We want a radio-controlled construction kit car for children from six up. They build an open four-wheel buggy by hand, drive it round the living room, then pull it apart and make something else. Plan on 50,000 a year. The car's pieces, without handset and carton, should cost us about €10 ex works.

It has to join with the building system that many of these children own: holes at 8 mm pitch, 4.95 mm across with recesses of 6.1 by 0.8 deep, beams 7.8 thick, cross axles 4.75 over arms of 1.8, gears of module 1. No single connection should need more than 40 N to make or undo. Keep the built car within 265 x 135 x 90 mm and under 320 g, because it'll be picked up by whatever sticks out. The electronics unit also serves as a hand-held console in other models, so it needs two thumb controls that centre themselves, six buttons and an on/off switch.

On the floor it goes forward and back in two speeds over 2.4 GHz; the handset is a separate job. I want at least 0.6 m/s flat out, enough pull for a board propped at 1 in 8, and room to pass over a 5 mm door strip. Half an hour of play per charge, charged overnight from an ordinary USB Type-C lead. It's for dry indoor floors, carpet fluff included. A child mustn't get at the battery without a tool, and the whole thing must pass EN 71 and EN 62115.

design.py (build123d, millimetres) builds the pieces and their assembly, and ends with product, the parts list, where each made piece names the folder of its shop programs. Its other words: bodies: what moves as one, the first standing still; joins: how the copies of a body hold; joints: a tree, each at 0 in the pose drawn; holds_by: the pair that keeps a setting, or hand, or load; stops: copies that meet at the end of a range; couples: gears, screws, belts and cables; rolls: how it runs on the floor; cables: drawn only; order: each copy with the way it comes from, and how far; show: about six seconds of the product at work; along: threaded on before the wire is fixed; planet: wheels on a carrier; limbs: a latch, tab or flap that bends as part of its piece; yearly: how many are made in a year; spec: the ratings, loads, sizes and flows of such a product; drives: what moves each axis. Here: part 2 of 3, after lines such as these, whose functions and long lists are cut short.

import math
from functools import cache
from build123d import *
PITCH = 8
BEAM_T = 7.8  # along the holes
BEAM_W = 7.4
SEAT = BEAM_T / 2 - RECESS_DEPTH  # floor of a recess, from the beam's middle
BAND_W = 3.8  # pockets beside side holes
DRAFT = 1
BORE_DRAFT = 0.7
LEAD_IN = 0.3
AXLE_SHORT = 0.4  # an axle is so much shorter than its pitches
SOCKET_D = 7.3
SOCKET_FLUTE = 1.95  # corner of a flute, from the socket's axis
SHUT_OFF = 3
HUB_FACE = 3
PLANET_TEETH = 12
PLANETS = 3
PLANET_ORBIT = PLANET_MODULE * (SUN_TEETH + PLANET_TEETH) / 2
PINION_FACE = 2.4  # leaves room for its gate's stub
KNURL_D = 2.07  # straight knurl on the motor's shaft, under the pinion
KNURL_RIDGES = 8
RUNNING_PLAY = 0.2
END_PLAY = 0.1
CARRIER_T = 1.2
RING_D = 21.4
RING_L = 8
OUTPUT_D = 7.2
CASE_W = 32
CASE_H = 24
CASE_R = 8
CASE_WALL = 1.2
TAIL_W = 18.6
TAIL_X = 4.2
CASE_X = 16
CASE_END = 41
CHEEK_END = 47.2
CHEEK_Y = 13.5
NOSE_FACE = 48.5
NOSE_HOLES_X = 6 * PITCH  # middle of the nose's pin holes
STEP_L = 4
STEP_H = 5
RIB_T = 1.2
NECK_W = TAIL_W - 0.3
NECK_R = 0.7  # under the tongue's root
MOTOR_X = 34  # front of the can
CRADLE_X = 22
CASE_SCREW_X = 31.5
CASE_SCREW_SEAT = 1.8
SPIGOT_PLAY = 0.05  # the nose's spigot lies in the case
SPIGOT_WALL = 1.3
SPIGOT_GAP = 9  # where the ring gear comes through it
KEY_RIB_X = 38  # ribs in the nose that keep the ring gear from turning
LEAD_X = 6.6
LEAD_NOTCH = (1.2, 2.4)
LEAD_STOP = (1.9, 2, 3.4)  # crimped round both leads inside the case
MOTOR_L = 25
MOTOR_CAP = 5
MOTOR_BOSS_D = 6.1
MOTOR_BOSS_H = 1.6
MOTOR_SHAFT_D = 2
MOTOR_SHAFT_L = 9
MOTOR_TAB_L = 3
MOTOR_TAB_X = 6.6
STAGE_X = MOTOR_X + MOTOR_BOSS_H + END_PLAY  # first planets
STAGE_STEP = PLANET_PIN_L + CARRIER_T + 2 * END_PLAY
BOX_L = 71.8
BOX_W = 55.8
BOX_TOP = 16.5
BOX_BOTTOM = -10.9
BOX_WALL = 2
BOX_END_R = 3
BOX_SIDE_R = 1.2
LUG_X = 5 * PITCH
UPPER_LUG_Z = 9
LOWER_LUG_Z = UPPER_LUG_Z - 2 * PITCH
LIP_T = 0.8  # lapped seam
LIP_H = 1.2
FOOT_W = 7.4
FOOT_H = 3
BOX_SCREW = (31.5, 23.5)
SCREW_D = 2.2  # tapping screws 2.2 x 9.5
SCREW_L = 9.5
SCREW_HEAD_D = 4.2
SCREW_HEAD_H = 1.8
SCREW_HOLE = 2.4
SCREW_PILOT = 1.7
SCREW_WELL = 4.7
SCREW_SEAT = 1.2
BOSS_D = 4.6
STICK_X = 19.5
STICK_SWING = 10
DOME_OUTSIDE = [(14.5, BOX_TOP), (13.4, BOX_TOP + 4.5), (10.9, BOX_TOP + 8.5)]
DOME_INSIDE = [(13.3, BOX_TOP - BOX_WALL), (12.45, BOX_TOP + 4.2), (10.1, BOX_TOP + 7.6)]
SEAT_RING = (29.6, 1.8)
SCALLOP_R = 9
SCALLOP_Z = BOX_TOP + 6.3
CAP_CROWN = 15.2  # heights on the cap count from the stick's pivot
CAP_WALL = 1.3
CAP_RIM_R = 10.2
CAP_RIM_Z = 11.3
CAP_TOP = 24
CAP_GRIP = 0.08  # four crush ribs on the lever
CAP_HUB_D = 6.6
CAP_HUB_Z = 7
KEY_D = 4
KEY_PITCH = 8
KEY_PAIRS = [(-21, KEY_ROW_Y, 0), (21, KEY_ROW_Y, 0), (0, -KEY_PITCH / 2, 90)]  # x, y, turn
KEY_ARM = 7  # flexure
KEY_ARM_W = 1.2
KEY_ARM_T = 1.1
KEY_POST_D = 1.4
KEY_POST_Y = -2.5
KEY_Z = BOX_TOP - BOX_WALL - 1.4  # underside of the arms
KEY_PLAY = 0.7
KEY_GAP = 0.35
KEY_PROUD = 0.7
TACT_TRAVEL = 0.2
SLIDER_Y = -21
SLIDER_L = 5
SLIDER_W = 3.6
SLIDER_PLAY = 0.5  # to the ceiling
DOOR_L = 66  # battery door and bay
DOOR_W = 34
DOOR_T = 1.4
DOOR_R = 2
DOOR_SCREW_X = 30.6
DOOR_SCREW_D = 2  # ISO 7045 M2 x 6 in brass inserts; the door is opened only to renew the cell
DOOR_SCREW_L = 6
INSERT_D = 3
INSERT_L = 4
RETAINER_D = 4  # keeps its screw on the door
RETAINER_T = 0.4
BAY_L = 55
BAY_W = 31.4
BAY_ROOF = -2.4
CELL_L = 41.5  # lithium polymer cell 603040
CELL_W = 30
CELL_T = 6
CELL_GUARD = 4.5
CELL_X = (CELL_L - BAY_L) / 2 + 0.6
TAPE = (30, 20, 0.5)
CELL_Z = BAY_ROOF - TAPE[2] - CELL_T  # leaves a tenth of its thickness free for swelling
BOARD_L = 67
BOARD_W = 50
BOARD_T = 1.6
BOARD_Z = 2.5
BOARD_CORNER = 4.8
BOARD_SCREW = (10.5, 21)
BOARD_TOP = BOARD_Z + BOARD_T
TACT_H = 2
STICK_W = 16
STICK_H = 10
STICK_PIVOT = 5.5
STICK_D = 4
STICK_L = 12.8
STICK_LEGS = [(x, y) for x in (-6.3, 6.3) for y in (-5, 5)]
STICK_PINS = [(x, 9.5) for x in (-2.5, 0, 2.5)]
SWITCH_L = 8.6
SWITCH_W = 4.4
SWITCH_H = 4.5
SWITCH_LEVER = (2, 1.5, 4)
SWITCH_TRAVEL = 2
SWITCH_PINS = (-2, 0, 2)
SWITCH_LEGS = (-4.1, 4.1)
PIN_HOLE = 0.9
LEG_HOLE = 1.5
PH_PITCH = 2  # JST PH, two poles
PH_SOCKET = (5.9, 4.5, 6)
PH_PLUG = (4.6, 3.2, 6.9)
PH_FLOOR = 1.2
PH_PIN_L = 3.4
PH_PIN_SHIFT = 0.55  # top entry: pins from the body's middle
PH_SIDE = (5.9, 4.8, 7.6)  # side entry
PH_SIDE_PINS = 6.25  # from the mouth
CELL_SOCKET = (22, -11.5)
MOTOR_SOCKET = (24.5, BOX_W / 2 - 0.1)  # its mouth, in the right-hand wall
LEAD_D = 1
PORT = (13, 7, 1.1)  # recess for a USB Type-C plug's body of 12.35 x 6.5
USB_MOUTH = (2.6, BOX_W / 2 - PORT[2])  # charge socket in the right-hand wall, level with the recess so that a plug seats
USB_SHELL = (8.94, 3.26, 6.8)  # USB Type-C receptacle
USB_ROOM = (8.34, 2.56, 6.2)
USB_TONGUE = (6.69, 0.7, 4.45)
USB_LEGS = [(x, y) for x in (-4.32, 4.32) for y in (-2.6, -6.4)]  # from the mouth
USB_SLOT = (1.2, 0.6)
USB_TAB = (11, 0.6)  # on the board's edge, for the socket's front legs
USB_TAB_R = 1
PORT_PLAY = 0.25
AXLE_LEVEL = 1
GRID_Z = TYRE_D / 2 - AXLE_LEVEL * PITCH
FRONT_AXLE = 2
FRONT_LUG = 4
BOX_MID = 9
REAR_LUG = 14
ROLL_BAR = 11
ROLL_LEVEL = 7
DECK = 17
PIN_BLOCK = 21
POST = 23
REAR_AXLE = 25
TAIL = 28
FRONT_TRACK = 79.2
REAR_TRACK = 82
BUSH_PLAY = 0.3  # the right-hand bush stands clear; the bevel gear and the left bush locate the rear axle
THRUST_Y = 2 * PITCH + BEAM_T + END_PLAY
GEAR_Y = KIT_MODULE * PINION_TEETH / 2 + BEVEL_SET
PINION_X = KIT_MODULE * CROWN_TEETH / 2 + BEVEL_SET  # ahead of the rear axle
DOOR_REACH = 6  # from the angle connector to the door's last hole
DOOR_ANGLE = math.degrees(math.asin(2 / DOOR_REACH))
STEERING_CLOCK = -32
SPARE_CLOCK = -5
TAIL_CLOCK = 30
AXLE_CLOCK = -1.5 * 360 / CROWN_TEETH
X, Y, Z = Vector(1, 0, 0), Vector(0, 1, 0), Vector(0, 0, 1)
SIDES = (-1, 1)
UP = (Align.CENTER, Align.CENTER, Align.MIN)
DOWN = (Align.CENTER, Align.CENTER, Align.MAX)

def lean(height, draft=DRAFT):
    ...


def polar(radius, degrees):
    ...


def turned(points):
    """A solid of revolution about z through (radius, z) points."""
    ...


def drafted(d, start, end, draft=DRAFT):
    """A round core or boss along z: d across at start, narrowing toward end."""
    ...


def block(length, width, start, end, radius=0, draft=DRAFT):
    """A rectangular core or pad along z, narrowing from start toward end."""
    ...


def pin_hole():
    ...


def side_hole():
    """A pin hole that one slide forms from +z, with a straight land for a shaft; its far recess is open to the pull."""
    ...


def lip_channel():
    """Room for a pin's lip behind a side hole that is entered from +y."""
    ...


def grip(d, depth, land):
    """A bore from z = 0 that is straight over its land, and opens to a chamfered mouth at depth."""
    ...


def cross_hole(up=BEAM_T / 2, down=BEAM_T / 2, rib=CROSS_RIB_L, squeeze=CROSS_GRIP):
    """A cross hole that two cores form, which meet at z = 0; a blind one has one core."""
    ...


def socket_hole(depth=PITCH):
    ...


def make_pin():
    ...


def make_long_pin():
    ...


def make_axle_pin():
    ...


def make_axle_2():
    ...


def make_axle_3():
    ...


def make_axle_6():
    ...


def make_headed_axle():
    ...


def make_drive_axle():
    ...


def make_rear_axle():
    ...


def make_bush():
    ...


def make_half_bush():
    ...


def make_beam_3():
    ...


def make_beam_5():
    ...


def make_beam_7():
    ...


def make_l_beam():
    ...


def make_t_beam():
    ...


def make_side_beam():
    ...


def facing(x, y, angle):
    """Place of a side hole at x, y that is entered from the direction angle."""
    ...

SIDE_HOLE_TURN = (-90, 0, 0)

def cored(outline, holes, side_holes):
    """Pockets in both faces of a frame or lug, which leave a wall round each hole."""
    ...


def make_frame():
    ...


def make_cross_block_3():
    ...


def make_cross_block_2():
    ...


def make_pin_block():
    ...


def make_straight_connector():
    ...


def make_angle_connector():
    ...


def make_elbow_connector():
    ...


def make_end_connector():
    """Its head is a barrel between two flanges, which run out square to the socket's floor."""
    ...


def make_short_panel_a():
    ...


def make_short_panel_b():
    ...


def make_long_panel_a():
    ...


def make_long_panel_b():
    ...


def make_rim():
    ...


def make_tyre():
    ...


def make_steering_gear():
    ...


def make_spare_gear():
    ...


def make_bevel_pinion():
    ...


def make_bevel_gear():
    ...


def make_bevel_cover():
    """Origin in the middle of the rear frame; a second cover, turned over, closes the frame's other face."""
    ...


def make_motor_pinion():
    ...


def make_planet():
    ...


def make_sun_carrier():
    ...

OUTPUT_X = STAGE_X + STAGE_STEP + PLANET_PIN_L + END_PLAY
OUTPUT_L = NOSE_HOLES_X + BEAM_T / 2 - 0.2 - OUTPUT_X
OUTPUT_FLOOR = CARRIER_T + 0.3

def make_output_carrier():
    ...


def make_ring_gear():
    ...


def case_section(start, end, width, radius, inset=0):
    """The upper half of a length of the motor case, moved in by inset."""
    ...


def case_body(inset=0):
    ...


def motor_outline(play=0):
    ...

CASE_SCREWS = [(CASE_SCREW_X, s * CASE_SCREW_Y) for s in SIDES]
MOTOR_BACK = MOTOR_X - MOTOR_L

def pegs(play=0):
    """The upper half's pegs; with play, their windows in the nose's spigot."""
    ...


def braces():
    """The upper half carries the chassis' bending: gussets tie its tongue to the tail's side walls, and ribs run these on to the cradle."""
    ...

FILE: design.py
def case_half(boss_d, braced=False):
    """A half shell with the cradle, stops and bosses that hold the motor, and the pegs that hold the nose."""
    with BuildPart() as inside:
        for x, t in ((MOTOR_BACK - END_PLAY - RIB_T / 2, RIB_T), (CRADLE_X, RIB_T), (MOTOR_X + 0.8, 1.3)):
            with Locations((x, 0)):
                add(block(t + lean(CASE_H, BORE_DRAFT), CASE_W, CASE_H / 2, 0, draft=BORE_DRAFT))
        extrude(Plane((MOTOR_BACK, 0, 0), x_dir=Z, z_dir=X) * motor_outline(0.05), amount=MOTOR_L, mode=Mode.SUBTRACT)
        with Locations((MOTOR_X, 0)):
            Cylinder(MOTOR_BOSS_D / 2 + 0.05, PITCH, rotation=(0, 90, 0), mode=Mode.SUBTRACT)
        with Locations((MOTOR_BACK, 0)):
            add(block(PITCH, MOTOR_BOSS_D + 0.6, 0, CASE_H / 2), mode=Mode.SUBTRACT)
        with Locations(*CASE_SCREWS):
            add(drafted(boss_d, CASE_H / 2, 0))
        with Locations(*[(CASE_SCREW_X, s * (CASE_W / 2 - 1.5)) for s in SIDES]):
            add(block(BOSS_D - 1, 3, CASE_H / 2, 0))
        add(pegs())
        if braced:
            add(braces())
    with BuildPart() as room:
        add(case_body(CASE_WALL))
        add(inside.part, mode=Mode.SUBTRACT)
    with BuildPart() as half:
        add(case_body())
        add(room.part, mode=Mode.SUBTRACT)
    return half.part


def lead_notch():
    with BuildPart() as notch:
        with Locations((LEAD_X, TAIL_W / 2 - CASE_WALL / 2)):
            Box(LEAD_NOTCH[0], 2 * CASE_WALL, LEAD_NOTCH[1])
    return notch.part


def case_end(x, half_width=CASE_W):
    """All beyond x, with draft on the face that it leaves."""
    with BuildPart() as cut:
        with BuildSketch(Plane.XZ):
            Polygon((x, 0), (x + 2 * PITCH, 0), (x + 2 * PITCH, CASE_H), (x - lean(CASE_H), CASE_H), align=None)
        extrude(amount=half_width, both=True)
    return cut.part


def make_upper_case():
    with BuildPart() as case:
        add(case_half(BOSS_D + 0.4, braced=True))
        beside_ribs = case.edges().filter_by_position(Axis.X, CASE_X + CASE_WALL, CRADLE_X).filter_by_position(Axis.Z, 1, CASE_H / 2 - CASE_WALL)
        fillet([edge for edge in beside_ribs if abs(edge.center().Y) > TAIL_W / 2 - RIB_T / 2 and edge.is_interior], RIB_T / 2)
        add(case_end(CHEEK_END), mode=Mode.SUBTRACT)
        add(case_end(CASE_END, CHEEK_Y), mode=Mode.SUBTRACT)
        with BuildSketch(Plane.XZ):  # draft for the core under the tongue
            Polygon((0, 0), (TAIL_X + 0.05 + 2 * lean(PITCH), 0), (TAIL_X + 0.05 + lean(PITCH), PITCH), (0, PITCH), align=None)
        extrude(amount=CASE_W, both=True, mode=Mode.SUBTRACT)
        with BuildSketch(Plane.XY.offset(PITCH)):  # tongue that goes between the box's lugs
            SlotCenterToCenter(2 * PITCH, BEAM_W, rotation=90)
            with Locations((BEAM_W / 2, 0)):
                Rectangle(2 * (TAIL_X + CASE_WALL - 0.2) - BEAM_W, NECK_W)  # neck, as wide as the side walls that carry it
        extrude(amount=BEAM_T / 2, both=True, taper=DRAFT)
        fillet(case.edges().filter_by(Axis.Y).sort_by_distance((TAIL_X, 0, PITCH - BEAM_T / 2))[0], NECK_R)
        with Locations((0, 0, PITCH)):
            add(pin_hole(), mode=Mode.SUBTRACT)
            with GridLocations(0, 2 * PITCH, 1, 2):
                add(cross_hole(), mode=Mode.SUBTRACT)
        with Locations(*CASE_SCREWS):
            add(drafted(SCREW_PILOT, 0, SCREW_L - CASE_SCREW_SEAT + 0.7, 0.5), mode=Mode.SUBTRACT)
        add(lead_notch(), mode=Mode.SUBTRACT)
    return case.part


def case_wells():
    with BuildPart() as wells:
        with Locations(*CASE_SCREWS):
            add(drafted(SCREW_WELL + 0.3, -CASE_H / 2, -CASE_SCREW_SEAT))
    return wells.part


def make_lower_case():
    with BuildPart() as half:
        add(case_half(SCREW_WELL + 2.6))
        add(case_end(CASE_END), mode=Mode.SUBTRACT)
        with BuildSketch():
            with Locations((CASE_X, 0)):
                RectangleRounded(2 * STEP_L, CASE_W - 0.1, STEP_L - 1)
            with Locations((CASE_X + CASE_WALL / 2, 0)):
                Rectangle(PITCH, CASE_W, align=(Align.MIN, Align.CENTER), mode=Mode.SUBTRACT)
            Rectangle(4 * CASE_X, TAIL_W - CASE_WALL, mode=Mode.SUBTRACT)
        extrude(amount=STEP_H, taper=DRAFT)
    with BuildPart() as case:
        mirror(half.part, about=Plane.XY)
        add(case_wells(), mode=Mode.SUBTRACT)
        with Locations(*CASE_SCREWS):
            Cylinder(SCREW_HOLE / 2, PITCH, mode=Mode.SUBTRACT)
        add(lead_notch(), mode=Mode.SUBTRACT)
    return case.part


NOSE_BACK = CASE_END + 0.1
SPIGOT_INSET = CASE_WALL + SPIGOT_PLAY


def nose_body(inset, start, end):
    with BuildPart() as body:
        with BuildSketch(Plane.YZ.offset(start)):
            RectangleRounded(CASE_W - 2 * inset, CASE_H - 2 * inset, CASE_R - inset)
        extrude(amount=end - start, taper=BORE_DRAFT)
    return body.part


def nose_room():
    """The inside of nose and spigot, in which the ring gear is seated."""
    with BuildPart() as room:
        add(nose_body(SPIGOT_INSET + SPIGOT_WALL, STAGE_X, NOSE_FACE - CASE_WALL))
        add(drafted(RING_D + RUNNING_PLAY, STAGE_X, NOSE_FACE - CASE_WALL, BORE_DRAFT), rotation=(0, 90, 0))
    return room.part


def cheek_notches():
    with BuildPart() as notches:
        with BuildSketch(Plane.XZ):
            Polygon((CASE_END, 0), (CHEEK_END + 0.05, 0), (CHEEK_END + 0.05 + lean(CASE_H, BORE_DRAFT), CASE_H), (CASE_END, CASE_H), align=None)
        extrude(amount=CASE_W, both=True)
        Box(16 * PITCH, 2 * (CHEEK_Y - 0.1), 2 * CASE_H, mode=Mode.SUBTRACT)
    return notches.part


def spigot():
    """It follows the inside of the case, and runs on under the cheeks."""
    with BuildPart() as part:
        add(case_section(STAGE_X, NOSE_FACE - CASE_WALL / 2, CASE_W, CASE_R, SPIGOT_INSET))
        add(pegs(SPIGOT_PLAY), mode=Mode.SUBTRACT)
        mirror(about=Plane.XY)
        Box(2 * NOSE_BACK, SPIGOT_GAP, CASE_H, mode=Mode.SUBTRACT)
    return part.part


def nose_holes():
    with BuildPart() as holes:
        with Locations(*[(NOSE_HOLES_X, s * PITCH) for s in SIDES]):
            add(side_hole(), rotation=(0, 90, 0))
    return holes.part


def output_bore():
    with BuildPart() as bore:
        with Locations((OUTPUT_X + CARRIER_T, 0)):
            add(drafted(OUTPUT_D + RUNNING_PLAY, 0, OUTPUT_L, BORE_DRAFT), rotation=(0, 90, 0))
    return bore.part


def make_motor_nose():
    with BuildPart() as nose:
        add(nose_body(0, NOSE_BACK, NOSE_FACE))
        chamfer(nose.faces().sort_by(Axis.X)[-1].edges(), 0.5)
        add(cheek_notches(), mode=Mode.SUBTRACT)
        add(spigot())
        add(nose_room(), mode=Mode.SUBTRACT)
        with BuildSketch(Plane.YZ.offset(KEY_RIB_X)):
            with GridLocations(RING_D + CASE_WALL * 3 - 0.1, 0, 2, 1):
                Rectangle(CASE_WALL * 3 - 0.5, RIB_T)
        extrude(amount=NOSE_FACE - CASE_WALL / 2 - KEY_RIB_X, taper=-BORE_DRAFT)
        with BuildSketch(Plane.YZ.offset(NOSE_FACE - CASE_WALL / 2)) as boss:
            with GridLocations(2 * PITCH, 0, 2, 1):
                Circle(BEAM_W / 2)
            Circle(OUTPUT_D / 2 + CASE_WALL)
        extrude(amount=NOSE_HOLES_X + BEAM_T / 2 - NOSE_FACE + CASE_WALL / 2, taper=DRAFT)
        extrude(boss.sketch, amount=NOSE_FACE - CASE_WALL / 2 - NOSE_HOLES_X + SEAT, dir=-X)
        add(drafted(OUTPUT_D + 2 * CASE_WALL - 0.1, NOSE_FACE - CASE_WALL / 2, OUTPUT_X + CARRIER_T + END_PLAY), rotation=(0, 90, 0))  # thrust collar for the output carrier
        with Locations(*[(STAGE_X + RING_L + END_PLAY, 0, s * (RING_D / 2 - 0.3)) for s in SIDES]):  # stops for the ring gear
            add(block(1.8, RIB_T + 0.2, NOSE_FACE - CASE_WALL / 2 - STAGE_X - RING_L, 0), rotation=(0, 90, 0))
        add(nose_holes(), mode=Mode.SUBTRACT)
        add(output_bore(), mode=Mode.SUBTRACT)
    return nose.part


def make_motor_can():
    with BuildPart() as motor:
        extrude(motor_outline(), amount=MOTOR_CAP - MOTOR_L)
        fillet(motor.faces().sort_by(Axis.Z)[-1].edges(), 0.9)
        extrude(motor_outline(-0.5).moved(Pos(Z=MOTOR_CAP - MOTOR_L)), amount=-MOTOR_CAP)
        Cylinder(MOTOR_BOSS_D / 2, MOTOR_BOSS_H, align=UP)
        Cylinder(MOTOR_SHAFT_D / 2 + 0.02, 2 * MOTOR_BOSS_H + 2, mode=Mode.SUBTRACT)
        with Locations((0, 0, -MOTOR_L)):
            Cylinder(MOTOR_BOSS_D / 2, MOTOR_TAB_L / 2, align=DOWN)
            with GridLocations(2 * MOTOR_TAB_X, 0, 2, 1):
                Box(0.4, 2, MOTOR_TAB_L, align=DOWN)
    return motor.part


def make_motor_shaft():
    with BuildPart() as shaft:
        with Locations((0, 0, MOTOR_SHAFT_L)):
            Cylinder(MOTOR_SHAFT_D / 2, MOTOR_SHAFT_L + MOTOR_BOSS_H + 0.9, align=DOWN)
        chamfer(shaft.edges().group_by(Axis.Z)[-1], 0.2)
        with BuildSketch(Plane.XY.offset(STAGE_X - MOTOR_X + LEAD_IN)):
            with PolarLocations(0, KNURL_RIDGES):
                Polygon((KNURL_D / 2, 0), (KNURL_D / 2 - 0.15, 0.2), (KNURL_D / 2 - 0.15, -0.2), align=None)
        extrude(amount=PINION_FACE - LEAD_IN)
    return shaft.part


def make_capacitor():
    with BuildPart() as capacitor:
        Cylinder(2, 1.4)
        fillet(capacitor.edges().filter_by(GeomType.CIRCLE), 0.5)
        Cylinder(0.25, 2 * MOTOR_TAB_X - 0.4, rotation=(0, 90, 0))
    return capacitor.part


def make_lead_stop():
    with BuildPart() as band:
        Box(*LEAD_STOP)
        fillet(band.edges().filter_by(Axis.Y), 0.6)
        with BuildSketch(Plane.XZ):
            SlotOverall(2 * LEAD_D + 0.2, LEAD_D + 0.05, rotation=90)
        extrude(amount=LEAD_STOP[1], both=True, mode=Mode.SUBTRACT)
    return band.part


def pan_screw(d, length, head_d, head_h, tip_d, tip_l):
    with BuildPart() as screw:
        add(turned([(0, -length), (tip_d / 2, -length), (d / 2, tip_l - length), (d / 2, 0), (head_d / 2, 0), (head_d / 2, head_h / 2), (head_d / 3, head_h), (0, head_h)]))
        with BuildSketch(Plane.XY.offset(head_h)):
            Rectangle(d, 0.5)
            Rectangle(0.5, d)
        extrude(amount=-1, mode=Mode.SUBTRACT)
    return screw.part


def make_screw():
    return pan_screw(SCREW_D, SCREW_L, SCREW_HEAD_D, SCREW_HEAD_H, 0.4, 0.8 * SCREW_D)


def make_door_screw():
    return pan_screw(DOOR_SCREW_D, DOOR_SCREW_L, 2 * DOOR_SCREW_D, 0.8 * DOOR_SCREW_D, 1.5, 0.25)


def tube(d, start, end):
    return turned([(DOOR_SCREW_D / 2, start), (d / 2, start), (d / 2, end), (DOOR_SCREW_D / 2, end)])


def make_insert():
    return tube(INSERT_D, -INSERT_L, 0)


def make_retainer():
    return tube(RETAINER_D, 0, RETAINER_T)


# Receiver box

BOX_SCREWS = [(a * BOX_SCREW[0], b * BOX_SCREW[1]) for a in SIDES for b in SIDES]
BOARD_SCREWS = [(a * BOARD_SCREW[0], b * BOARD_SCREW[1]) for a in SIDES for b in SIDES]
DOOR_SCREWS = [(s * DOOR_SCREW_X, 0) for s in SIDES]
STICKS = [(s * STICK_X, 0) for s in SIDES]
KEYS = [(x + dx, y + dy) for x, y, turn in KEY_PAIRS for dx, dy in (polar(s * KEY_PITCH / 2, turn) for s in SIDES)]
LUG_SIDE_HOLES = [j * PITCH for j in (-2, 0, 2)]


def shell_body(height, lug_z):
    """A shell's outside from the seam to height; its ends are widest at the lugs."""
    x, y, h, lug = BOX_L / 2, BOX_W / 2, abs(height), abs(lug_z)
    up = math.copysign(1, height)
    end = [(x - lean(lug), 0), (x, lug_z), (x - lean(h - lug), height)]
    with BuildPart() as body:
        with BuildSketch(Plane.XZ) as side:
            Polygon(*end, *[(-a, b) for a, b in reversed(end)], align=None)
            fillet(side.vertices().group_by(Axis.Y)[-1 if up > 0 else 0], min(BOX_END_R, h - lug - 2.5))
        extrude(amount=BOX_W, both=True)
        with BuildSketch(Plane.YZ) as front:
            Polygon((y, 0), (y - lean(h), height), (lean(h) - y, height), (-y, 0), align=None)
            fillet(front.vertices().group_by(Axis.Y)[-1 if up > 0 else 0], BOX_SIDE_R)
        extrude(amount=BOX_L, both=True, mode=Mode.INTERSECT)
    return body.part


def shell_room(height, inset=BOX_WALL):
    return block(BOX_L - 2 * inset, BOX_W - 2 * inset, 0, height - math.copysign(inset, height), 1)


@cache
def lug(keyed):
    """A row of holes across the box's end; +y points away from the box."""
    holes = [(i * PITCH, 0) for i in (-3, -1, 1, 3)]
    side_holes = [Pos(x, 0) for x in LUG_SIDE_HOLES]
    with BuildSketch() as band:
        Rectangle(6 * PITCH, BAND_W)
    with BuildPart() as part:
        with BuildSketch():
            SlotCenterToCenter(6 * PITCH, BEAM_W)
            Rectangle(6 * PITCH + BEAM_W, PITCH / 2 + 0.8, align=(Align.CENTER, Align.MAX))
        extrude(amount=BEAM_T / 2, both=True, taper=DRAFT)
        add(cored(band.sketch, holes, side_holes), mode=Mode.SUBTRACT)
        with Locations(*holes[1:3]):
            add(pin_hole(), mode=Mode.SUBTRACT)
        with Locations(holes[0], holes[3]):
            add(cross_hole() if keyed else pin_hole(), mode=Mode.SUBTRACT)
        with Locations(*side_holes):
            add(lip_channel(), mode=Mode.SUBTRACT)
            add(side_hole(), rotation=SIDE_HOLE_TURN, mode=Mode.SUBTRACT)
    return part.part


def lug_places(z):
    return [Pos(Z=z) * facing(s * LUG_X, 0, 90 - 90 * s) for s in SIDES]


def dome(profile, base):
    with BuildPart() as solid:
        with BuildSketch(Plane.XZ):
            with BuildLine():
                ThreePointArc(*profile)
                top = DOME_OUTSIDE[-1][1]
                neck = [(profile[-1][0], top)] if profile[-1][1] < top else []
                Polyline(profile[-1], *neck, (0, top), (0, base), (profile[0][0], base), profile[0])
            make_face()
        revolve(axis=Axis.Z)
    return solid.part


@cache
def upper_openings():
    """Scallops in the sticks' seats, and the holes for keys and slider."""
    with BuildPart() as openings:
        for x, y in STICKS:
            for turn in (45, -45):
                with BuildSketch(Plane((x, y, SCALLOP_Z + SCALLOP_R), x_dir=Vector(polar(1, turn)), z_dir=Vector(polar(1, turn - 90)))):
                    Circle(SCALLOP_R)
                extrude(amount=DOME_OUTSIDE[0][0], both=True)
        with BuildSketch(Plane.XY.offset(BOX_TOP)):
            with Locations(*KEYS):
                Circle((KEY_D + KEY_PLAY) / 2)
            with Locations((0, SLIDER_Y)):
                RectangleRounded(SLIDER_L + SWITCH_TRAVEL + KEY_PLAY, SLIDER_W + KEY_PLAY, 0.8)
        extrude(amount=-BOX_WALL, dir=Z)
    return openings.part


def plug_window():
    with BuildPart() as window:
        with Locations((*MOTOR_SOCKET, BOARD_Z - PH_SIDE[1] / 2)):
            Box(PH_SIDE[0] + 0.6, 2 * BOX_WALL + 1, PH_SIDE[1] + 0.6)
    return window.part


PORT_Z = BOARD_TOP + USB_SHELL[1] / 2
PORT_WINDOW = [size + 2 * PORT_PLAY for size in USB_SHELL[:2]]


def port_block(play, depth, height):
    """The plug's recess or what fills it; its sides lean as a shut-off must."""
    foot = PORT[0] - 2 * play + 2 * lean(PORT_Z + PORT[1] / 2, SHUT_OFF)
    with BuildPart() as part:
        add(block(foot + 1, depth, 0, height))
        add(block(foot, 2 * PITCH, 0, height, draft=SHUT_OFF), mode=Mode.INTERSECT)
    return part.part


def port_notch():
    """A stepped notch from the seam up, for the charge socket and its plug."""
    with BuildPart() as notch:
        with Locations((USB_MOUTH[0], BOX_W / 2 - PORT[2] + PITCH / 2)):
            add(port_block(0, PITCH, PORT_Z + PORT[1] / 2))
        with Locations((USB_MOUTH[0], BOX_W / 2 - BOX_WALL)):
            add(block(PORT_WINDOW[0] + 2 * lean(PORT_Z), 2 * BOX_WALL, 0, PORT_Z + PORT_WINDOW[1] / 2))
    return notch.part


def port_tab():
    """It closes the notch under the socket."""
    half = BOX_WALL / 2
    with BuildPart() as tab:
        with Locations((USB_MOUTH[0], BOX_W / 2 - half / 2 - 0.05)):
            add(port_block(0.1, half, PORT_Z - PORT[1] / 2))
        with Locations((USB_MOUTH[0], BOX_W / 2 - BOX_WALL + half / 2 + 0.05)):
            add(block(PORT_WINDOW[0], half + 0.1, 0, PORT_Z - PORT_WINDOW[1] / 2))
    return tab.part


def seam_lip(play=0):
    with BuildPart() as lip:
        with BuildSketch():
            RectangleRounded(BOX_L - 2 * (BOX_WALL - LIP_T - play), BOX_W - 2 * (BOX_WALL - LIP_T - play), 1)
        extrude(amount=LIP_H + play)
    return lip.part


def make_upper_shell():
    ceiling = BOX_TOP - BOX_WALL
    with BuildPart() as shell:
        add(shell_body(BOX_TOP, UPPER_LUG_Z))
        with Locations(*STICKS):
            add(dome(DOME_OUTSIDE, ceiling))
            add(drafted(SEAT_RING[0], ceiling, BOX_TOP + SEAT_RING[1], SHUT_OFF))
        with Locations(*lug_places(UPPER_LUG_Z)):
            add(lug(False))
        add(shell_room(BOX_TOP), mode=Mode.SUBTRACT)
        add(seam_lip(0.1), mode=Mode.SUBTRACT)
        with Locations(*STICKS):
            add(dome(DOME_INSIDE, ceiling - 1), mode=Mode.SUBTRACT)
        with Locations(*[(a * (BOX_SCREW[0] + 0.3), b * (BOX_SCREW[1] + 0.3)) for a in SIDES for b in SIDES]):  # bosses, joined to the corners
            add(block(BOSS_D + 1.2, BOSS_D + 1.2, ceiling + 0.5, LIP_H + 0.3, 2, BORE_DRAFT))
        with Locations(*BOX_SCREWS):
            Cylinder(BOSS_D / 2 - 0.05, LIP_H + 0.3, align=UP)
            add(drafted(SCREW_PILOT, 0, ceiling - 0.5, 0.5), mode=Mode.SUBTRACT)
        with Locations(*[Location((x, y, 0), turn) * Pos(0, KEY_POST_Y) for x, y, turn in KEY_PAIRS]):  # posts for the key pairs
            add(turned([(0, ceiling), (1.5, ceiling), (1.5, KEY_Z + KEY_ARM_T), (KEY_POST_D / 2, KEY_Z + KEY_ARM_T), (KEY_POST_D / 2, KEY_Z - 1.2), (KEY_POST_D / 2 - 0.3, KEY_Z - 1.5), (0, KEY_Z - 1.5)]))
        add(upper_openings(), mode=Mode.SUBTRACT)
        add(port_notch(), mode=Mode.SUBTRACT)
        add(plug_window(), mode=Mode.SUBTRACT)
    return shell.part


BOX_SCREW_SEAT = -SCREW_SEAT
DOOR_TOP = BOX_BOTTOM + DOOR_T
INSERT_Z = DOOR_TOP + RETAINER_T


@cache
def lower_openings():
    """Screw wells, the door's rebate and the cell's bay, all open to the underside."""
    with BuildPart() as openings:
        add(block(BAY_L, BAY_W, DOOR_TOP, BAY_ROOF, 0.6))
        with Locations((*CELL_SOCKET, BAY_ROOF)):
            Box(PH_SOCKET[1] + 2.5, PH_SOCKET[0] + 1.5, RIB_T, align=UP)
        with Locations((0, 0, BOX_BOTTOM)):
            add(block(DOOR_L + 0.4, DOOR_W + 0.8, 0, DOOR_T, DOOR_R))
        with Locations(*DOOR_SCREWS):
            add(drafted(RETAINER_D + 0.5, DOOR_TOP, INSERT_Z))
            add(drafted(INSERT_D, INSERT_Z, INSERT_Z + INSERT_L, 0))
            add(drafted(DOOR_SCREW_D + 0.5, INSERT_Z + INSERT_L, INSERT_Z + INSERT_L + 1.5))
        with Locations(*BOX_SCREWS):
            add(drafted(SCREW_WELL + 0.4, BOX_BOTTOM - FOOT_H, BOX_SCREW_SEAT, BORE_DRAFT))
    return openings.part


def make_lower_shell():
    floor = BOX_BOTTOM + BOX_WALL
    with BuildPart() as shell:
        add(shell_body(BOX_BOTTOM, LOWER_LUG_Z))
        add(seam_lip())
        with Locations(*lug_places(LOWER_LUG_Z)):
            add(lug(True))
        with Locations(*BOX_SCREWS):
            add(block(FOOT_W + 0.4, FOOT_W + 0.4, floor, BOX_BOTTOM - FOOT_H, 2))
        add(shell_room(BOX_BOTTOM), mode=Mode.SUBTRACT)
        with BuildSketch():
            RectangleRounded(BOX_L - 2 * BOX_WALL, BOX_W - 2 * BOX_WALL, 1)
        extrude(amount=LIP_H, mode=Mode.SUBTRACT)
        add(port_tab())
        add(block(DOOR_L + 3, DOOR_W + 3.4, floor, DOOR_TOP + DOOR_T, DOOR_R))
        add(block(BAY_L + 2 * RIB_T, BAY_W + 2 * RIB_T, floor, BAY_ROOF + RIB_T, 1.5))
        with Locations(*DOOR_SCREWS):
            add(block(PITCH, 2 * INSERT_D + 0.3, floor, BAY_ROOF + 0.4, 1))
        with Locations(*BOX_SCREWS):
            add(block(FOOT_W - 0.2, FOOT_W - 0.2, floor, 0, 2.4))
        with Locations(*BOARD_SCREWS):
            add(drafted(BOSS_D + 0.4, floor, BOARD_Z))
            add(drafted(SCREW_PILOT, BOARD_Z, floor + 2, 0.5), mode=Mode.SUBTRACT)
        add(lower_openings(), mode=Mode.SUBTRACT)
        with Locations(*BOX_SCREWS):
            Cylinder(SCREW_HOLE / 2, PITCH, mode=Mode.SUBTRACT)
        add(plug_window(), mode=Mode.SUBTRACT)
    return shell.part


def make_battery_door():
    with BuildPart() as door:
        add(block(DOOR_L, DOOR_W, 0, DOOR_T, DOOR_R))
        with Locations(*DOOR_SCREWS):
            Hole(SCREW_HOLE / 2)
    return door.part


def crown(drop):
    """All under the cap's crown, let down by drop."""
    rim = (CAP_RIM_R, CAP_RIM_Z + CAP_WALL - drop)
    with BuildPart() as solid:
        with BuildSketch(Plane.XZ):
            with BuildLine():
                TangentArc((0, CAP_CROWN - drop), rim, tangent=(1, 0))
                Polyline(rim, (CAP_RIM_R, 0), (0, 0), (0, CAP_CROWN - drop))
            make_face()
        revolve(axis=Axis.Z)
    return solid.part


def make_stick_cap():
    """Origin on the stick's pivot."""
    inner = CAP_CROWN - CAP_WALL
    with BuildPart() as cap:
        add(crown(0))
        add(crown(CAP_WALL), mode=Mode.SUBTRACT)
        add(drafted(SOCKET_D + 0.2, inner + 0.2, CAP_TOP))
        add(drafted(CAP_HUB_D, inner + 0.2, CAP_HUB_Z))
        with BuildSketch(Plane.XY.offset(CAP_CROWN)):  # flutes
            with GridLocations(2 * SOCKET_FLUTE + 2, 2 * SOCKET_FLUTE + 2, 2, 2):
                Rectangle(2, 2)
        extrude(amount=CAP_TOP - CAP_CROWN, taper=-BORE_DRAFT, mode=Mode.SUBTRACT)
        with Locations((0, 0, CAP_TOP - PITCH)):
            add(socket_hole(), mode=Mode.SUBTRACT)
        with Locations((0, 0, STICK_L)):
            add(grip(STICK_D - CAP_GRIP, CAP_HUB_Z - STICK_L, STICK_L), mode=Mode.SUBTRACT)
        with BuildSketch(Plane.XY.offset(CAP_HUB_Z)):
            Circle(STICK_D / 2 + 0.2)
            for turn in (0, 90):
                Rectangle(PITCH, 0.9, rotation=turn, mode=Mode.SUBTRACT)
        extrude(amount=STICK_L - CAP_HUB_Z, taper=BORE_DRAFT, mode=Mode.SUBTRACT)
    return cap.part


def make_key_pair():
    """Two keys on flexures from one eye; origin under the arms."""
    top, foot = BOX_TOP + KEY_PROUD - KEY_Z, BOARD_TOP + TACT_H + KEY_GAP - KEY_Z
    with BuildPart() as keys:
        with BuildSketch():
            with Locations((0, -KEY_ARM)):
                Rectangle(KEY_PITCH + KEY_ARM_W, KEY_ARM_W)
            with GridLocations(KEY_PITCH, 0, 2, 1):
                Rectangle(KEY_ARM_W, KEY_ARM, align=(Align.CENTER, Align.MAX))
            with Locations((0, KEY_POST_Y)):
                Rectangle(KEY_ARM_W, KEY_ARM + KEY_POST_Y, align=(Align.CENTER, Align.MAX))
                Circle(KEY_POST_D / 2 + 1.1)
                Circle(KEY_POST_D / 2 + 0.03, mode=Mode.SUBTRACT)
        extrude(amount=KEY_ARM_T)
        with GridLocations(KEY_PITCH, 0, 2, 1):
            add(turned([(0, foot), (1, foot), (1.1, 0), (KEY_D / 2, 0), (KEY_D / 2 - lean(top), top - 0.3), (KEY_D / 2 - 0.5, top), (0, top - 0.5)]))
    return keys.part


SLIDER_FLANGE_L = SLIDER_L + 2 * SWITCH_TRAVEL + 2
SLIDER_FLANGE_Z = BOX_TOP - BOX_WALL - SLIDER_PLAY - BOARD_TOP - SWITCH_H


def make_slider():
    """Origin on top of the switch's body."""
    flange, top = SLIDER_FLANGE_Z, BOX_TOP + 1 - BOARD_TOP - SWITCH_H
    with BuildPart() as slider:
        add(block(SLIDER_L, SLIDER_W, flange, top, 0.6))
        add(block(SLIDER_FLANGE_L, SLIDER_W + 2, flange, flange - 1, 0.6))
        add(block(SLIDER_L - 0.4, SLIDER_W + 0.2, flange - 1, 0.3))
        Box(SWITCH_LEVER[0] + 0.15, SWITCH_LEVER[1] + 0.15, SWITCH_LEVER[2], align=UP, mode=Mode.SUBTRACT)
        with Locations((0, 0, top)):
            with GridLocations(1.6, 0, 2, 1):
                Box(0.7, SLIDER_W, 0.6, mode=Mode.SUBTRACT)
    return slider.part


CELL_PINS = [(CELL_SOCKET[0] + PH_PIN_SHIFT, CELL_SOCKET[1] - s * PH_PITCH / 2) for s in SIDES]
MOTOR_PINS = [(MOTOR_SOCKET[0] + s * PH_PITCH / 2, MOTOR_SOCKET[1] - PH_SIDE_PINS) for s in SIDES]


def make_board():
    with BuildPart() as board:
        with BuildSketch() as outline:
            Rectangle(BOARD_L, BOARD_W)
            with Locations((USB_MOUTH[0], BOARD_W / 2 + USB_TAB[1])):
                RectangleRounded(USB_TAB[0], PITCH, USB_TAB_R, align=(Align.CENTER, Align.MAX))
            fillet(outline.vertices().sort_by_distance((USB_MOUTH[0], BOARD_W / 2))[2:4], USB_TAB_R)
            with GridLocations(BOARD_L, BOARD_W, 2, 2):
                RectangleRounded(2 * BOARD_CORNER, 2 * BOARD_CORNER, 1, mode=Mode.SUBTRACT)
            with Locations(*BOARD_SCREWS):
                Circle(SCREW_HOLE / 2, mode=Mode.SUBTRACT)
            with Locations(*[(x + a, y + b) for x, y in STICKS for a, b in STICK_LEGS], *[(x, SLIDER_Y) for x in SWITCH_LEGS]):
                Circle(LEG_HOLE / 2, mode=Mode.SUBTRACT)
            with Locations(*[(x + a, y + b) for x, y in STICKS for a, b in STICK_PINS], *[(x, SLIDER_Y) for x in SWITCH_PINS], *CELL_PINS, *MOTOR_PINS):
                Circle(PIN_HOLE / 2, mode=Mode.SUBTRACT)
            with Locations(*[(USB_MOUTH[0] + x, USB_MOUTH[1] + y) for x, y in USB_LEGS]):
                SlotOverall(*USB_SLOT, rotation=90, mode=Mode.SUBTRACT)
        extrude(amount=BOARD_T)
    return board.part


def make_stick_unit():
    with BuildPart() as unit:
        Box(STICK_W, STICK_W, STICK_H, align=UP)
        chamfer(unit.edges().filter_by(Axis.Z), 1)
        with Locations((0, STICK_PINS[1][1], 0)):
            Box(9.5, 3, STICK_H - 0.5, align=UP)  # potentiometer
        with Locations((0, 0, STICK_PIVOT)):
            Cylinder(2.55, 10.2, rotation=(90, 0, 0), mode=Mode.SUBTRACT)
            for swing in (-STICK_SWING, 0, STICK_SWING):
                Box(STICK_D, STICK_D + 0.2, STICK_H, align=UP, rotation=(0, swing, 0), mode=Mode.SUBTRACT)
        with Locations(*STICK_LEGS):
            Box(1.1, 0.4, 3, align=DOWN)
        with Locations(*STICK_PINS):
            Box(0.6, 0.4, 3, align=DOWN)
    return unit.part


def make_stick_lever():
    with BuildPart() as lever:
        Cylinder(STICK_D / 2, STICK_L, align=UP)
        chamfer(lever.edges().group_by(Axis.Z)[-1], 0.3)
        Cylinder(2.5, 10, rotation=(90, 0, 0))
    return lever.part


def make_switch_body():
    with BuildPart() as body:
        Box(SWITCH_L, SWITCH_W, SWITCH_H, align=UP)
        with Locations((0, 0, SWITCH_H)):
            Box(SWITCH_LEVER[0] + SWITCH_TRAVEL, SWITCH_LEVER[1] + 0.2, 2, mode=Mode.SUBTRACT)
        with Locations(*[(x, 0) for x in SWITCH_PINS]):
            Box(0.6, 0.4, 3.2, align=DOWN)
        with Locations(*[(x, 0) for x in SWITCH_LEGS]):
            Box(0.3, 1.1, 3, align=DOWN)
    return body.part


def make_switch_lever():
    with BuildPart() as lever:
        with Locations((0, 0, -0.95)):
            Box(*SWITCH_LEVER[:2], SWITCH_LEVER[2] + 0.95, align=UP)
    return lever.part


def ph_catch(play=0):
    with BuildPart() as catch:
        with Locations((0, PH_PLUG[1] / 2, PH_SOCKET[2] - 1.8)):
            Box(1.6 + play, 0.8 + play, 1 + play)
    return catch.part


def ph_housing(size):
    with BuildPart() as housing:
        with Locations((0, (size[1] - PH_SOCKET[1]) / 2, PH_SOCKET[2])):
            Box(*size, align=DOWN)
        with Locations((0, 0, PH_FLOOR)):
            Box(PH_PLUG[0] + 0.1, PH_PLUG[1] + 0.1, PH_SOCKET[2], align=UP, mode=Mode.SUBTRACT)
        add(ph_catch(0.1), mode=Mode.SUBTRACT)
    return housing.part


def make_cell_socket():
    with BuildPart() as part:
        add(ph_housing(PH_SOCKET))
        with Locations(*[(s * PH_PITCH / 2, PH_PIN_SHIFT) for s in SIDES]):
            Box(0.5, 0.5, PH_PIN_L, align=DOWN)
    return part.part


def make_motor_socket():
    with BuildPart() as part:
        add(ph_housing(PH_SIDE))
        with Locations(*[(s * PH_PITCH / 2, -PH_SOCKET[1] / 2, PH_SOCKET[2] - PH_SIDE_PINS) for s in SIDES]):
            Box(0.5, PH_PIN_L, 0.5, align=(Align.CENTER, Align.MAX, Align.CENTER))
    return part.part


def make_charge_socket():
    """Origin on the board, under its mouth, which looks to +y."""
    mouth = Plane.XZ.shift_origin((0, 0, USB_SHELL[1] / 2))
    with BuildPart() as part:
        with BuildSketch(mouth):
            RectangleRounded(*USB_SHELL[:2], 0.45 * USB_SHELL[1])
        extrude(amount=USB_SHELL[2])
        with Locations(*[(x, y, USB_SHELL[1] / 2) for x, y in USB_LEGS]):
            Box(0.26, 0.8, USB_SHELL[1] / 2 + 1, align=DOWN)
        with BuildSketch(mouth):
            RectangleRounded(*USB_ROOM[:2], 0.45 * USB_ROOM[1])
        extrude(amount=USB_ROOM[2], mode=Mode.SUBTRACT)
        with BuildSketch(mouth.offset(USB_ROOM[2])):
            Rectangle(*USB_TONGUE[:2])
        extrude(amount=-USB_TONGUE[2])
    return part.part


def make_plug():
    with BuildPart() as plug:
        with Locations((0, 0, PH_FLOOR)):
            Box(*PH_PLUG, align=UP)
        with Locations((0, 0, PH_FLOOR + PH_PLUG[2])):
            Box(PH_SOCKET[0] - 0.1, PH_PLUG[1] + 0.6, 0.8, align=DOWN)
        add(ph_catch())
    return plug.part


def make_cell():
    with BuildPart() as cell:
        with Locations((-CELL_GUARD / 2, 0)):
            Box(CELL_L - CELL_GUARD, CELL_W, CELL_T, align=UP)
        fillet(cell.edges().filter_by(Axis.X), 0.3 * CELL_T)
        with Locations(((CELL_L - CELL_GUARD) / 2, 0, CELL_T / 2)):
            Box(CELL_GUARD, CELL_W - 1.5, 3.6)  # protection board under tape
    return cell.part


def make_tape():
    with BuildPart() as tape:
        Box(*TAPE, align=DOWN)
    return tape.part


# Places

def spot(i, j, k):
    """A point of the hole grid."""
    return Vector(i * PITCH, j * PITCH, k * PITCH + GRID_Z)


def place(origin, up=Z, along=None):
    """A piece with its z along up and its x along along."""
    return Plane(origin, x_dir=along or (X if abs(up.X) < 0.5 else Y), z_dir=up).location


def at(i, j, k, up=Z, along=None):
    return place(spot(i, j, k), up, along)


def tilted(way, degrees):
    """A direction turned about y: z leans toward the tail."""
    return way.rotate(Axis.Y, degrees)

DOOR_WAY, DOOR_UP = tilted(X, -DOOR_ANGLE), tilted(Z, -DOOR_ANGLE)
ROD_WAY = tilted(Z, DOOR_ANGLE)
AXLE_UP, TAIL_UP = tilted(Z, AXLE_CLOCK), tilted(Z, TAIL_CLOCK)
BOX_ORIGIN = spot(BOX_MID, 0, 3) - Z * UPPER_LUG_Z
MOTOR_ORIGIN = spot(REAR_LUG, 0, AXLE_LEVEL)
STICK_PIVOTS = [BOX_ORIGIN + Vector(x, y, BOARD_TOP + STICK_PIVOT) for x, y in STICKS]
LEAD_STOP_Y = TAIL_W / 2 - CASE_WALL - 0.1 - LEAD_STOP[1] / 2
SWITCH_TOP = BOX_ORIGIN + Vector(-SWITCH_TRAVEL / 2, SLIDER_Y, BOARD_TOP + SWITCH_H)
PLANET_SPOTS = [MOTOR_ORIGIN + Vector(STAGE_X + stage * STAGE_STEP, *polar(PLANET_ORBIT, k * 360 / PLANETS)) for stage in (0, 1) for k in range(PLANETS)]
STEERING_WAY = X.rotate(Axis.Z, STEERING_CLOCK)
SPARE_WAY = X.rotate(Axis.Z, SPARE_CLOCK)


def door_spot(side, pitches):
    """A point on the line of a door's spine, counted from its angle connector."""
    return spot(ROLL_BAR - 1, 4 * side, ROLL_LEVEL) + DOOR_WAY * (pitches - DOOR_REACH) * PITCH


def in_box(x, y, z, up=Z, along=None):
    return place(BOX_ORIGIN + Vector(x, y, z), up, along)


def in_motor(x, y=0, z=0, up=X, along=None):
    return place(MOTOR_ORIGIN + Vector(x, y, z), up, along)


def on_axle(i, y, up=Y, along=Z):
    return place(spot(i, 0, AXLE_LEVEL) + Y * y, up, along)


KEY_PLACES = [in_box(x, y, KEY_Z, Z, X.rotate(Axis.Z, turn)) for x, y, turn in KEY_PAIRS]
CELL_SOCKET_PLACE = in_box(*CELL_SOCKET, BOARD_Z, -Z, Y)
MOTOR_SOCKET_PLACE = in_box(MOTOR_SOCKET[0], MOTOR_SOCKET[1] - PH_SOCKET[2], BOARD_Z - PH_SOCKET[1] / 2, Y, X)
WHEELS = [on_axle(i, s * track / 2, s * Y, up) for i, track, up in ((FRONT_AXLE, FRONT_TRACK, Z), (REAR_AXLE, REAR_TRACK, AXLE_UP)) for s in SIDES]

if __name__ == "__main__":
    pin, long_pin, axle_pin = make_pin(), make_long_pin(), make_axle_pin()
    axle_2, axle_3, headed_axle = make_axle_2(), make_axle_3(), make_headed_axle()
    full_bush, half_bush, frame = make_bush(), make_half_bush(), make_frame()
    beam_3, beam_5, beam_7, l_beam, side_beam = make_beam_3(), make_beam_5(), make_beam_7(), make_l_beam(), make_side_beam()
    block_2, block_3 = make_cross_block_2(), make_cross_block_3()
    end, straight, angle, elbow = make_end_connector(), make_straight_connector(), make_angle_connector(), make_elbow_connector()
    short_panel, long_panel = {1: make_short_panel_a(), -1: make_short_panel_b()}, {1: make_long_panel_a(), -1: make_long_panel_b()}
    rim, tyre, planet, screw, plug = make_rim(), make_tyre(), make_planet(), make_screw(), make_plug()
    stick_unit, stick_lever, stick_cap, key_pair = make_stick_unit(), make_stick_lever(), make_stick_cap(), make_key_pair()
    assembly = Compound(children=[
        # receiver box
        in_box(0, 0, 0) * make_lower_shell(),  # Lower shell-1
        in_box(0, 0, 0) * make_upper_shell(),  # Upper shell-1
        in_box(0, 0, BOX_BOTTOM) * make_battery_door(),  # Battery door-1
        in_box(CELL_X, 0, CELL_Z) * make_cell(),  # Cell-1
        in_box(CELL_X - CELL_GUARD / 2, 0, BAY_ROOF) * make_tape(),  # Cell tape-1
        in_box(0, 0, BOARD_Z) * make_board(),  # Receiver board-1
        *[in_box(x, y, BOARD_TOP) * stick_unit for x, y in STICKS],  # Stick unit
        *[place(p) * stick_lever for p in STICK_PIVOTS],  # Stick lever
        *[place(p, Z, STEERING_WAY) * stick_cap for p in STICK_PIVOTS],  # Stick cap
        *[p * key_pair for p in KEY_PLACES],  # Key pair
        in_box(0, SLIDER_Y, BOARD_TOP) * make_switch_body(),  # Power switch-1
        place(SWITCH_TOP) * make_switch_lever(),  # Switch lever-1
        place(SWITCH_TOP) * make_slider(),  # Slider-1
        CELL_SOCKET_PLACE * make_cell_socket(),  # Cell socket-1
        MOTOR_SOCKET_PLACE * make_motor_socket(),  # Motor socket-1
        in_box(*USB_MOUTH, BOARD_TOP) * make_charge_socket(),  # Charge socket-1
        *[p * plug for p in (CELL_SOCKET_PLACE, MOTOR_SOCKET_PLACE)],  # Plug
        *[in_box(x, y, BOARD_TOP) * screw for x, y in BOARD_SCREWS],  # Screw
        *[in_box(x, y, BOX_SCREW_SEAT, -Z) * screw for x, y in BOX_SCREWS],  # Screw
        *[in_box(x, y, INSERT_Z, -Z) * make_insert() for x, y in DOOR_SCREWS],  # Door insert
        *[in_box(x, y, DOOR_TOP) * make_retainer() for x, y in DOOR_SCREWS],  # Screw retainer
        *[in_box(x, y, BOX_BOTTOM, -Z) * make_door_screw() for x, y in DOOR_SCREWS],  # Door screw
        # motor module
        in_motor(0, up=Z) * make_upper_case(),  # Upper motor case-1
        in_motor(0, up=Z) * make_lower_case(),  # Lower motor case-1
        in_motor(0, up=Z) * make_motor_nose(),  # Motor nose-1
        in_motor(MOTOR_X, along=Z) * make_motor_can(),  # Motor-1
        in_motor(MOTOR_X, along=Z) * make_motor_shaft(),  # Motor shaft-1
        in_motor(MOTOR_BACK - MOTOR_TAB_L + 0.6, along=Z) * make_capacitor(),  # Motor capacitor-1
        in_motor(LEAD_X, LEAD_STOP_Y, up=Z) * make_lead_stop(),  # Lead stop-1
        in_motor(STAGE_X) * make_motor_pinion(),  # Motor pinion-1
        in_motor(STAGE_X) * make_ring_gear(),  # Ring gear-1
        *[place(p, X, Y.rotate(Axis.X, 180 / PLANET_TEETH)) * planet for p in PLANET_SPOTS],  # Planet gear
        in_motor(OUTPUT_X - STAGE_STEP) * make_sun_carrier(),  # Sun carrier-1
        in_motor(OUTPUT_X) * make_output_carrier(),  # Output carrier-1
        *[in_motor(x, y, -CASE_SCREW_SEAT, -Z) * screw for x, y in CASE_SCREWS],  # Screw
        *[at(REAR_LUG, s, 2) * axle_3 for s in SIDES],  # Axle 3
        # nose
        at(FRONT_AXLE, 0, 0, Z, Y) * frame,  # Frame-1
        at(0, 0, 1, Z, Y) * beam_7,  # Beam 7-1
        *[at(FRONT_AXLE, 3 * s, 2) * beam_5 for s in SIDES],  # Beam 5
        *[at(0, 0, k, Z, Y) * beam_5 for k in (2, 3)],  # Beam 5
        *[at(FRONT_AXLE, 3 * s, AXLE_LEVEL) * block_3 for s in SIDES],  # Cross block 3
        *[at(0, 3 * s, 0.5) * long_pin for s in SIDES],  # Long pin
        *[at(0, 2 * s, 2.5) * long_pin for s in SIDES],  # Long pin
        *[at(0, s, 1.5) * pin for s in SIDES],  # Pin
        *[at(FRONT_AXLE + i, 3 * s, 1.5, -Z) * axle_pin for i in SIDES for s in SIDES],  # Black axle pin
        *[place(spot(FRONT_LUG, 3 * s, 3) + Z * SEAT) * headed_axle for s in SIDES],  # Headed axle
        # wheels
        *[p * rim for p in WHEELS],  # Rim
        *[p * tyre for p in WHEELS],  # Tyre
        *[on_axle(FRONT_AXLE, s * (FRONT_TRACK / 2 + HUB_FACE), s * Y) * headed_axle for s in SIDES],  # Headed axle
        *[on_axle(FRONT_AXLE, s * 2 * PITCH) * full_bush for s in SIDES],  # Bush
        # final drive
        at(PIN_BLOCK, 0, AXLE_LEVEL, Z, Y) * make_pin_block(),  # Pin block-1
        *[at(PIN_BLOCK, 0, AXLE_LEVEL + s, Z, Y) * beam_3 for s in SIDES],  # Beam 3
        *[at(PIN_BLOCK, s, 0.5) * long_pin for s in SIDES],  # Black long pin
        at(REAR_AXLE, 0, AXLE_LEVEL) * frame,  # Frame-2
        in_motor(OUTPUT_X + OUTPUT_FLOOR + 2.5 * PITCH - AXLE_SHORT / 2) * make_drive_axle(),  # Drive axle-1
        at(REAR_AXLE - PINION_X / PITCH - 0.75, 0, AXLE_LEVEL, X) * half_bush,  # Half bush-1
        at(REAR_AXLE - PINION_X / PITCH, 0, AXLE_LEVEL, X) * make_bevel_pinion(),  # Bevel pinion-1
        on_axle(REAR_AXLE, 0, Y, AXLE_UP) * make_rear_axle(),  # Rear axle-1
        on_axle(REAR_AXLE, -GEAR_Y, Y, AXLE_UP) * make_bevel_gear(),  # Bevel gear-1
        *[on_axle(REAR_AXLE, y, Y, AXLE_UP) * full_bush for y in (-THRUST_Y, 3 * PITCH + BUSH_PLAY)],  # Bush
        *[on_axle(REAR_AXLE, s * 7 * PITCH, AXLE_UP, -s * Y) * end for s in SIDES],  # End connector
        *[at(REAR_AXLE - 3, 2 * s, 1.5) * axle_pin for s in SIDES],  # Grey axle pin
        *[at(REAR_AXLE - 3, 2 * s, 2) * full_bush for s in SIDES],  # Bush
        *[at(REAR_AXLE, 0, AXLE_LEVEL, s * Z) * make_bevel_cover() for s in SIDES],  # Bevel cover
        *[at(REAR_AXLE + a, 2 * a * s, AXLE_LEVEL + s / 2) * pin for s in SIDES for a in SIDES],  # Grey pin
        # tail
        at(TAIL, 0, 2, Z, Y) * beam_5,  # Beam 5-5
        *[at(TAIL, 2 * s, 1.5) * pin for s in SIDES],  # Pin
        *[at(TAIL, s, 2.5) * axle_pin for s in SIDES],  # Axle pin
        *[at(TAIL, s, 4, -Y, -Z) * angle for s in SIDES],  # Angle connector
        *[place(spot(TAIL, s, 4) + ROD_WAY * 2 * PITCH, ROD_WAY, Y) * axle_3 for s in SIDES],  # Axle 3
        at(TAIL, 0, 4, Y, TAIL_UP) * make_axle_6(),  # Axle 6-1
        *[at(TAIL, 1.75 * s, 4, Y, TAIL_UP) * half_bush for s in SIDES],  # Half bush
        *[at(TAIL, 3.5 * s, 4, TAIL_UP, -s * Y) * end for s in SIDES],  # End connector
        # side beams and mudguards
        at(REAR_LUG, 0, 4, Z, Y) * beam_7,  # Beam 7-2
        *[at(REAR_LUG, 3 * s, 3.5) * long_pin for s in SIDES],  # Long pin
        *[at(REAR_LUG + 0.5, 2 * s, 3, X) * pin for s in SIDES],  # Pin
        *[at(REAR_LUG + 1, 2 * s, 4, Y, -Z) * block_2 for s in SIDES],  # Cross block 2
        *[at(REAR_LUG + 1, 2.5 * s, 4, Y) * axle_2 for s in SIDES],  # Blue axle 2
        *[at(REAR_LUG + 1, 3 * s, 4, -Y) * side_beam for s in SIDES],  # Side beam
        *[at(DECK + i, 2.5 * s, 4, -s * Y, Z) * axle_pin for i in SIDES for s in SIDES],  # Axle pin
        *[at(DECK, 2 * s, 4, Y) * block_3 for s in SIDES],  # Cross block 3
        *[at(POST - i, 2.5 * s, 4, Y) * pin for i in (4, 2) for s in SIDES],  # Pin
        *[at(POST, 2 * s, 4, -Y) * l_beam for s in SIDES],  # L beam
        *[at(POST, 2.5 * s, 4, s * Y) * axle_pin for s in SIDES],  # Axle pin
        *[at(POST, 4 * s, 4, -s * X, -s * Y) * elbow for s in SIDES],  # Elbow connector
        *[at(POST, 4 * s, 5.5, -Z) * axle_pin for s in SIDES],  # Axle pin
        *[at(POST, 2.5 * s, 6, Y) * pin for s in SIDES],  # Pin
        at(POST + 2, -2.5, 6, Z, -Y) * short_panel[-1],  # Short panel B-1
        at(POST + 2, 2.5, 6, Z, Y) * short_panel[1],  # Short panel A-1
        # deck and spare wheel
        at(DECK, 0, 5, Z, Y) * beam_5,  # Beam 5-6
        *[at(DECK, 2 * s, 4.5) * pin for s in SIDES],  # Pin
        *[at(DECK, s, 5.5) * pin for s in SIDES],  # Pin
        at(DECK, 0, 6) * make_t_beam(),  # T beam-1
        at(DECK + 2, 0, 5, Z, SPARE_WAY) * full_bush,  # Bush-7
        at(DECK + 2, 0, 6, Z, SPARE_WAY) * axle_3,  # Blue axle 3-1
        at(DECK + 2, 0, 7, Z, SPARE_WAY) * make_spare_gear(),  # Spare wheel gear-1
        # roll bar and side panels
        at(ROLL_BAR, 0, ROLL_LEVEL, X) * beam_5,  # Beam 5-7
        *[at(ROLL_BAR + 0.5, 2 * s, ROLL_LEVEL, -X) * long_pin for s in SIDES],  # Long pin
        at(ROLL_BAR + 1.5, 0, ROLL_LEVEL, -X) * long_pin,  # Long pin-9
        *[at(ROLL_BAR + i, 0, ROLL_LEVEL, X) * straight for i in (1, 2)],  # Straight connector
        *[at(ROLL_BAR + 2, 2 * s, ROLL_LEVEL, Y) * axle_3 for s in SIDES],  # Axle 3
        *[at(ROLL_BAR + 2, 3 * s, ROLL_LEVEL, Y) * full_bush for s in SIDES],  # Bush
        at(ROLL_BAR + 0.5, -2, ROLL_LEVEL - 2, -Y) * long_panel[1],  # Long panel A-1
        at(ROLL_BAR + 0.5, 2, ROLL_LEVEL - 2, Y) * long_panel[-1],  # Long panel B-1
        # doors
        *[at(ROLL_BAR - 1, 2 * s, ROLL_LEVEL, X, s * Y) * end for s in SIDES],  # End connector
        *[at(ROLL_BAR - 1, 3.5 * s, ROLL_LEVEL, -s * Y) * axle_pin for s in SIDES],  # Axle pin
        place(door_spot(-1, 1.5) - DOOR_UP * PITCH, DOOR_UP, DOOR_WAY) * long_panel[-1],  # Long panel B-2
        place(door_spot(1, 1.5) - DOOR_UP * PITCH, DOOR_UP, DOOR_WAY) * long_panel[1],  # Long panel A-2
        *[place(door_spot(s, 1.5), -DOOR_WAY, Y) * axle_pin for s in SIDES],  # Axle pin
        *[place(door_spot(s, 0), -Y, DOOR_WAY) * angle for s in SIDES],  # Angle connector
        # bonnet
        *[at(2.5, 4 * s, 5, X) * axle_pin for s in SIDES],  # Grey axle pin
        at(1, 0, 4, Y) * beam_3,  # Grey beam 3-1
        *[at(i, -0.5, 4, Y) * long_pin for i in (0, 2)],  # Long pin
        at(2, -0.5, 4, Z, -Y) * short_panel[-1],  # Short panel B-2
        at(2, 0.5, 4, Z, Y) * short_panel[1],  # Short panel A-2
        # steering wheel
        place(STICK_PIVOTS[0] + Z * (CAP_TOP - AXLE_SHORT / 2), Z, STEERING_WAY) * axle_2,  # Red axle 2-1
        place(STICK_PIVOTS[0] + Z * (CAP_TOP + BEAM_T / 2), Z, STEERING_WAY) * make_steering_gear(),  # Steering wheel gear-1
    ])


def moulded(folder, finish, material="ABS"):
    return {"folder": folder, "material": material, "finish": finish}


def copies(name, *numbers):
    return [f"{name}-{n}" for n in numbers]


def side(names, k):
    """A name such as "Pin-1|2" stands for the left copy, k = 0, and the right one, k = 1."""
    if isinstance(names, list):
        return [side(name, k) for name in names]
    if "/" in names:
        return names.split("/")[k]
    piece, _, numbers = names.rpartition("-")
    return f"{piece}-{numbers.split('|')[k]}" if "|" in numbers else names


def both(*names):
    return list(dict.fromkeys(side(name, k) for name in names for k in (0, 1)))


def held(kind, *rows):
    """Joins of each row's first copy to the others, on both sides of the car."""
    return [list(join) for join in dict.fromkeys((side(first, k), side(other, k), kind) for first, *others in rows for other in others for k in (0, 1))]


def put(names, way=None, travel=30):
    names = [names] if isinstance(names, str) else names
    return {"put": names, "from": list(way), "travel": travel} if way else {"put": names}


def group(name, steps, way, travel=30):
    """Steps that are done aside, and then put in as one."""
    return [{"group": name, "steps": steps}, put("@" + name, way, travel)]


def each_side(steps):
    return [step for k, s in enumerate(SIDES) for step in steps(lambda name: side(name, k), s * Y, ("left", "right")[k])]


def hinge(name, on, point, axis, **more):
    return {"name": name, "type": "hinge", "on": on, "moves": name, "at": list(point), "axis": list(axis), **more}


def key_limb(pair, s):
    x, root, frame = s * KEY_PITCH / 2, KEY_ARM_W - KEY_ARM, Plane(KEY_PLACES[pair - 1])
    return {"name": f"key {2 * pair - (s < 0)}", "of": f"Key pair-{pair}", "box": [[x - KEY_D / 2 - 0.1, root, -2 * PITCH], [x + KEY_D / 2 + 0.1, KEY_D, PITCH]],
            "at": list(frame.from_local_coords((x, root, KEY_ARM_T / 2))), "axis": list(-frame.x_dir), "range": [0, round(math.degrees((KEY_GAP + TACT_TRAVEL) / -root), 1)]}


def lead(*stations):
    return [["chassis", list(point), list(way)] for point, way in stations]


BLUE, GREY, DARK, BLACK = "#2a86d6 plastic", "#c6c6c6 plastic", "#666664 plastic", "#1c1c1c plastic"
ORANGE, WHITE, RED = "#f2692c plastic", "#f0eee6 plastic", "#d8606c plastic"
POM = "acetal (POM)"
GUARD, BONNET, SIDE_PANEL, DOOR = "Short panel B-1/Short panel A-1", "Short panel B-2/Short panel A-2", "Long panel A-1/Long panel B-1", "Long panel B-2/Long panel A-2"
MOTOR = "small brushed DC motor 130, 3.7 V, 13000 rpm, knurled shaft"
STICK = "thumb stick with zinc lever, 10k potentiometer and centring spring, 16 x 16"
SWITCH = "slide switch SPDT, 8.6 x 4.4, 2 mm travel, lever 4, 12 V 0.1 A"
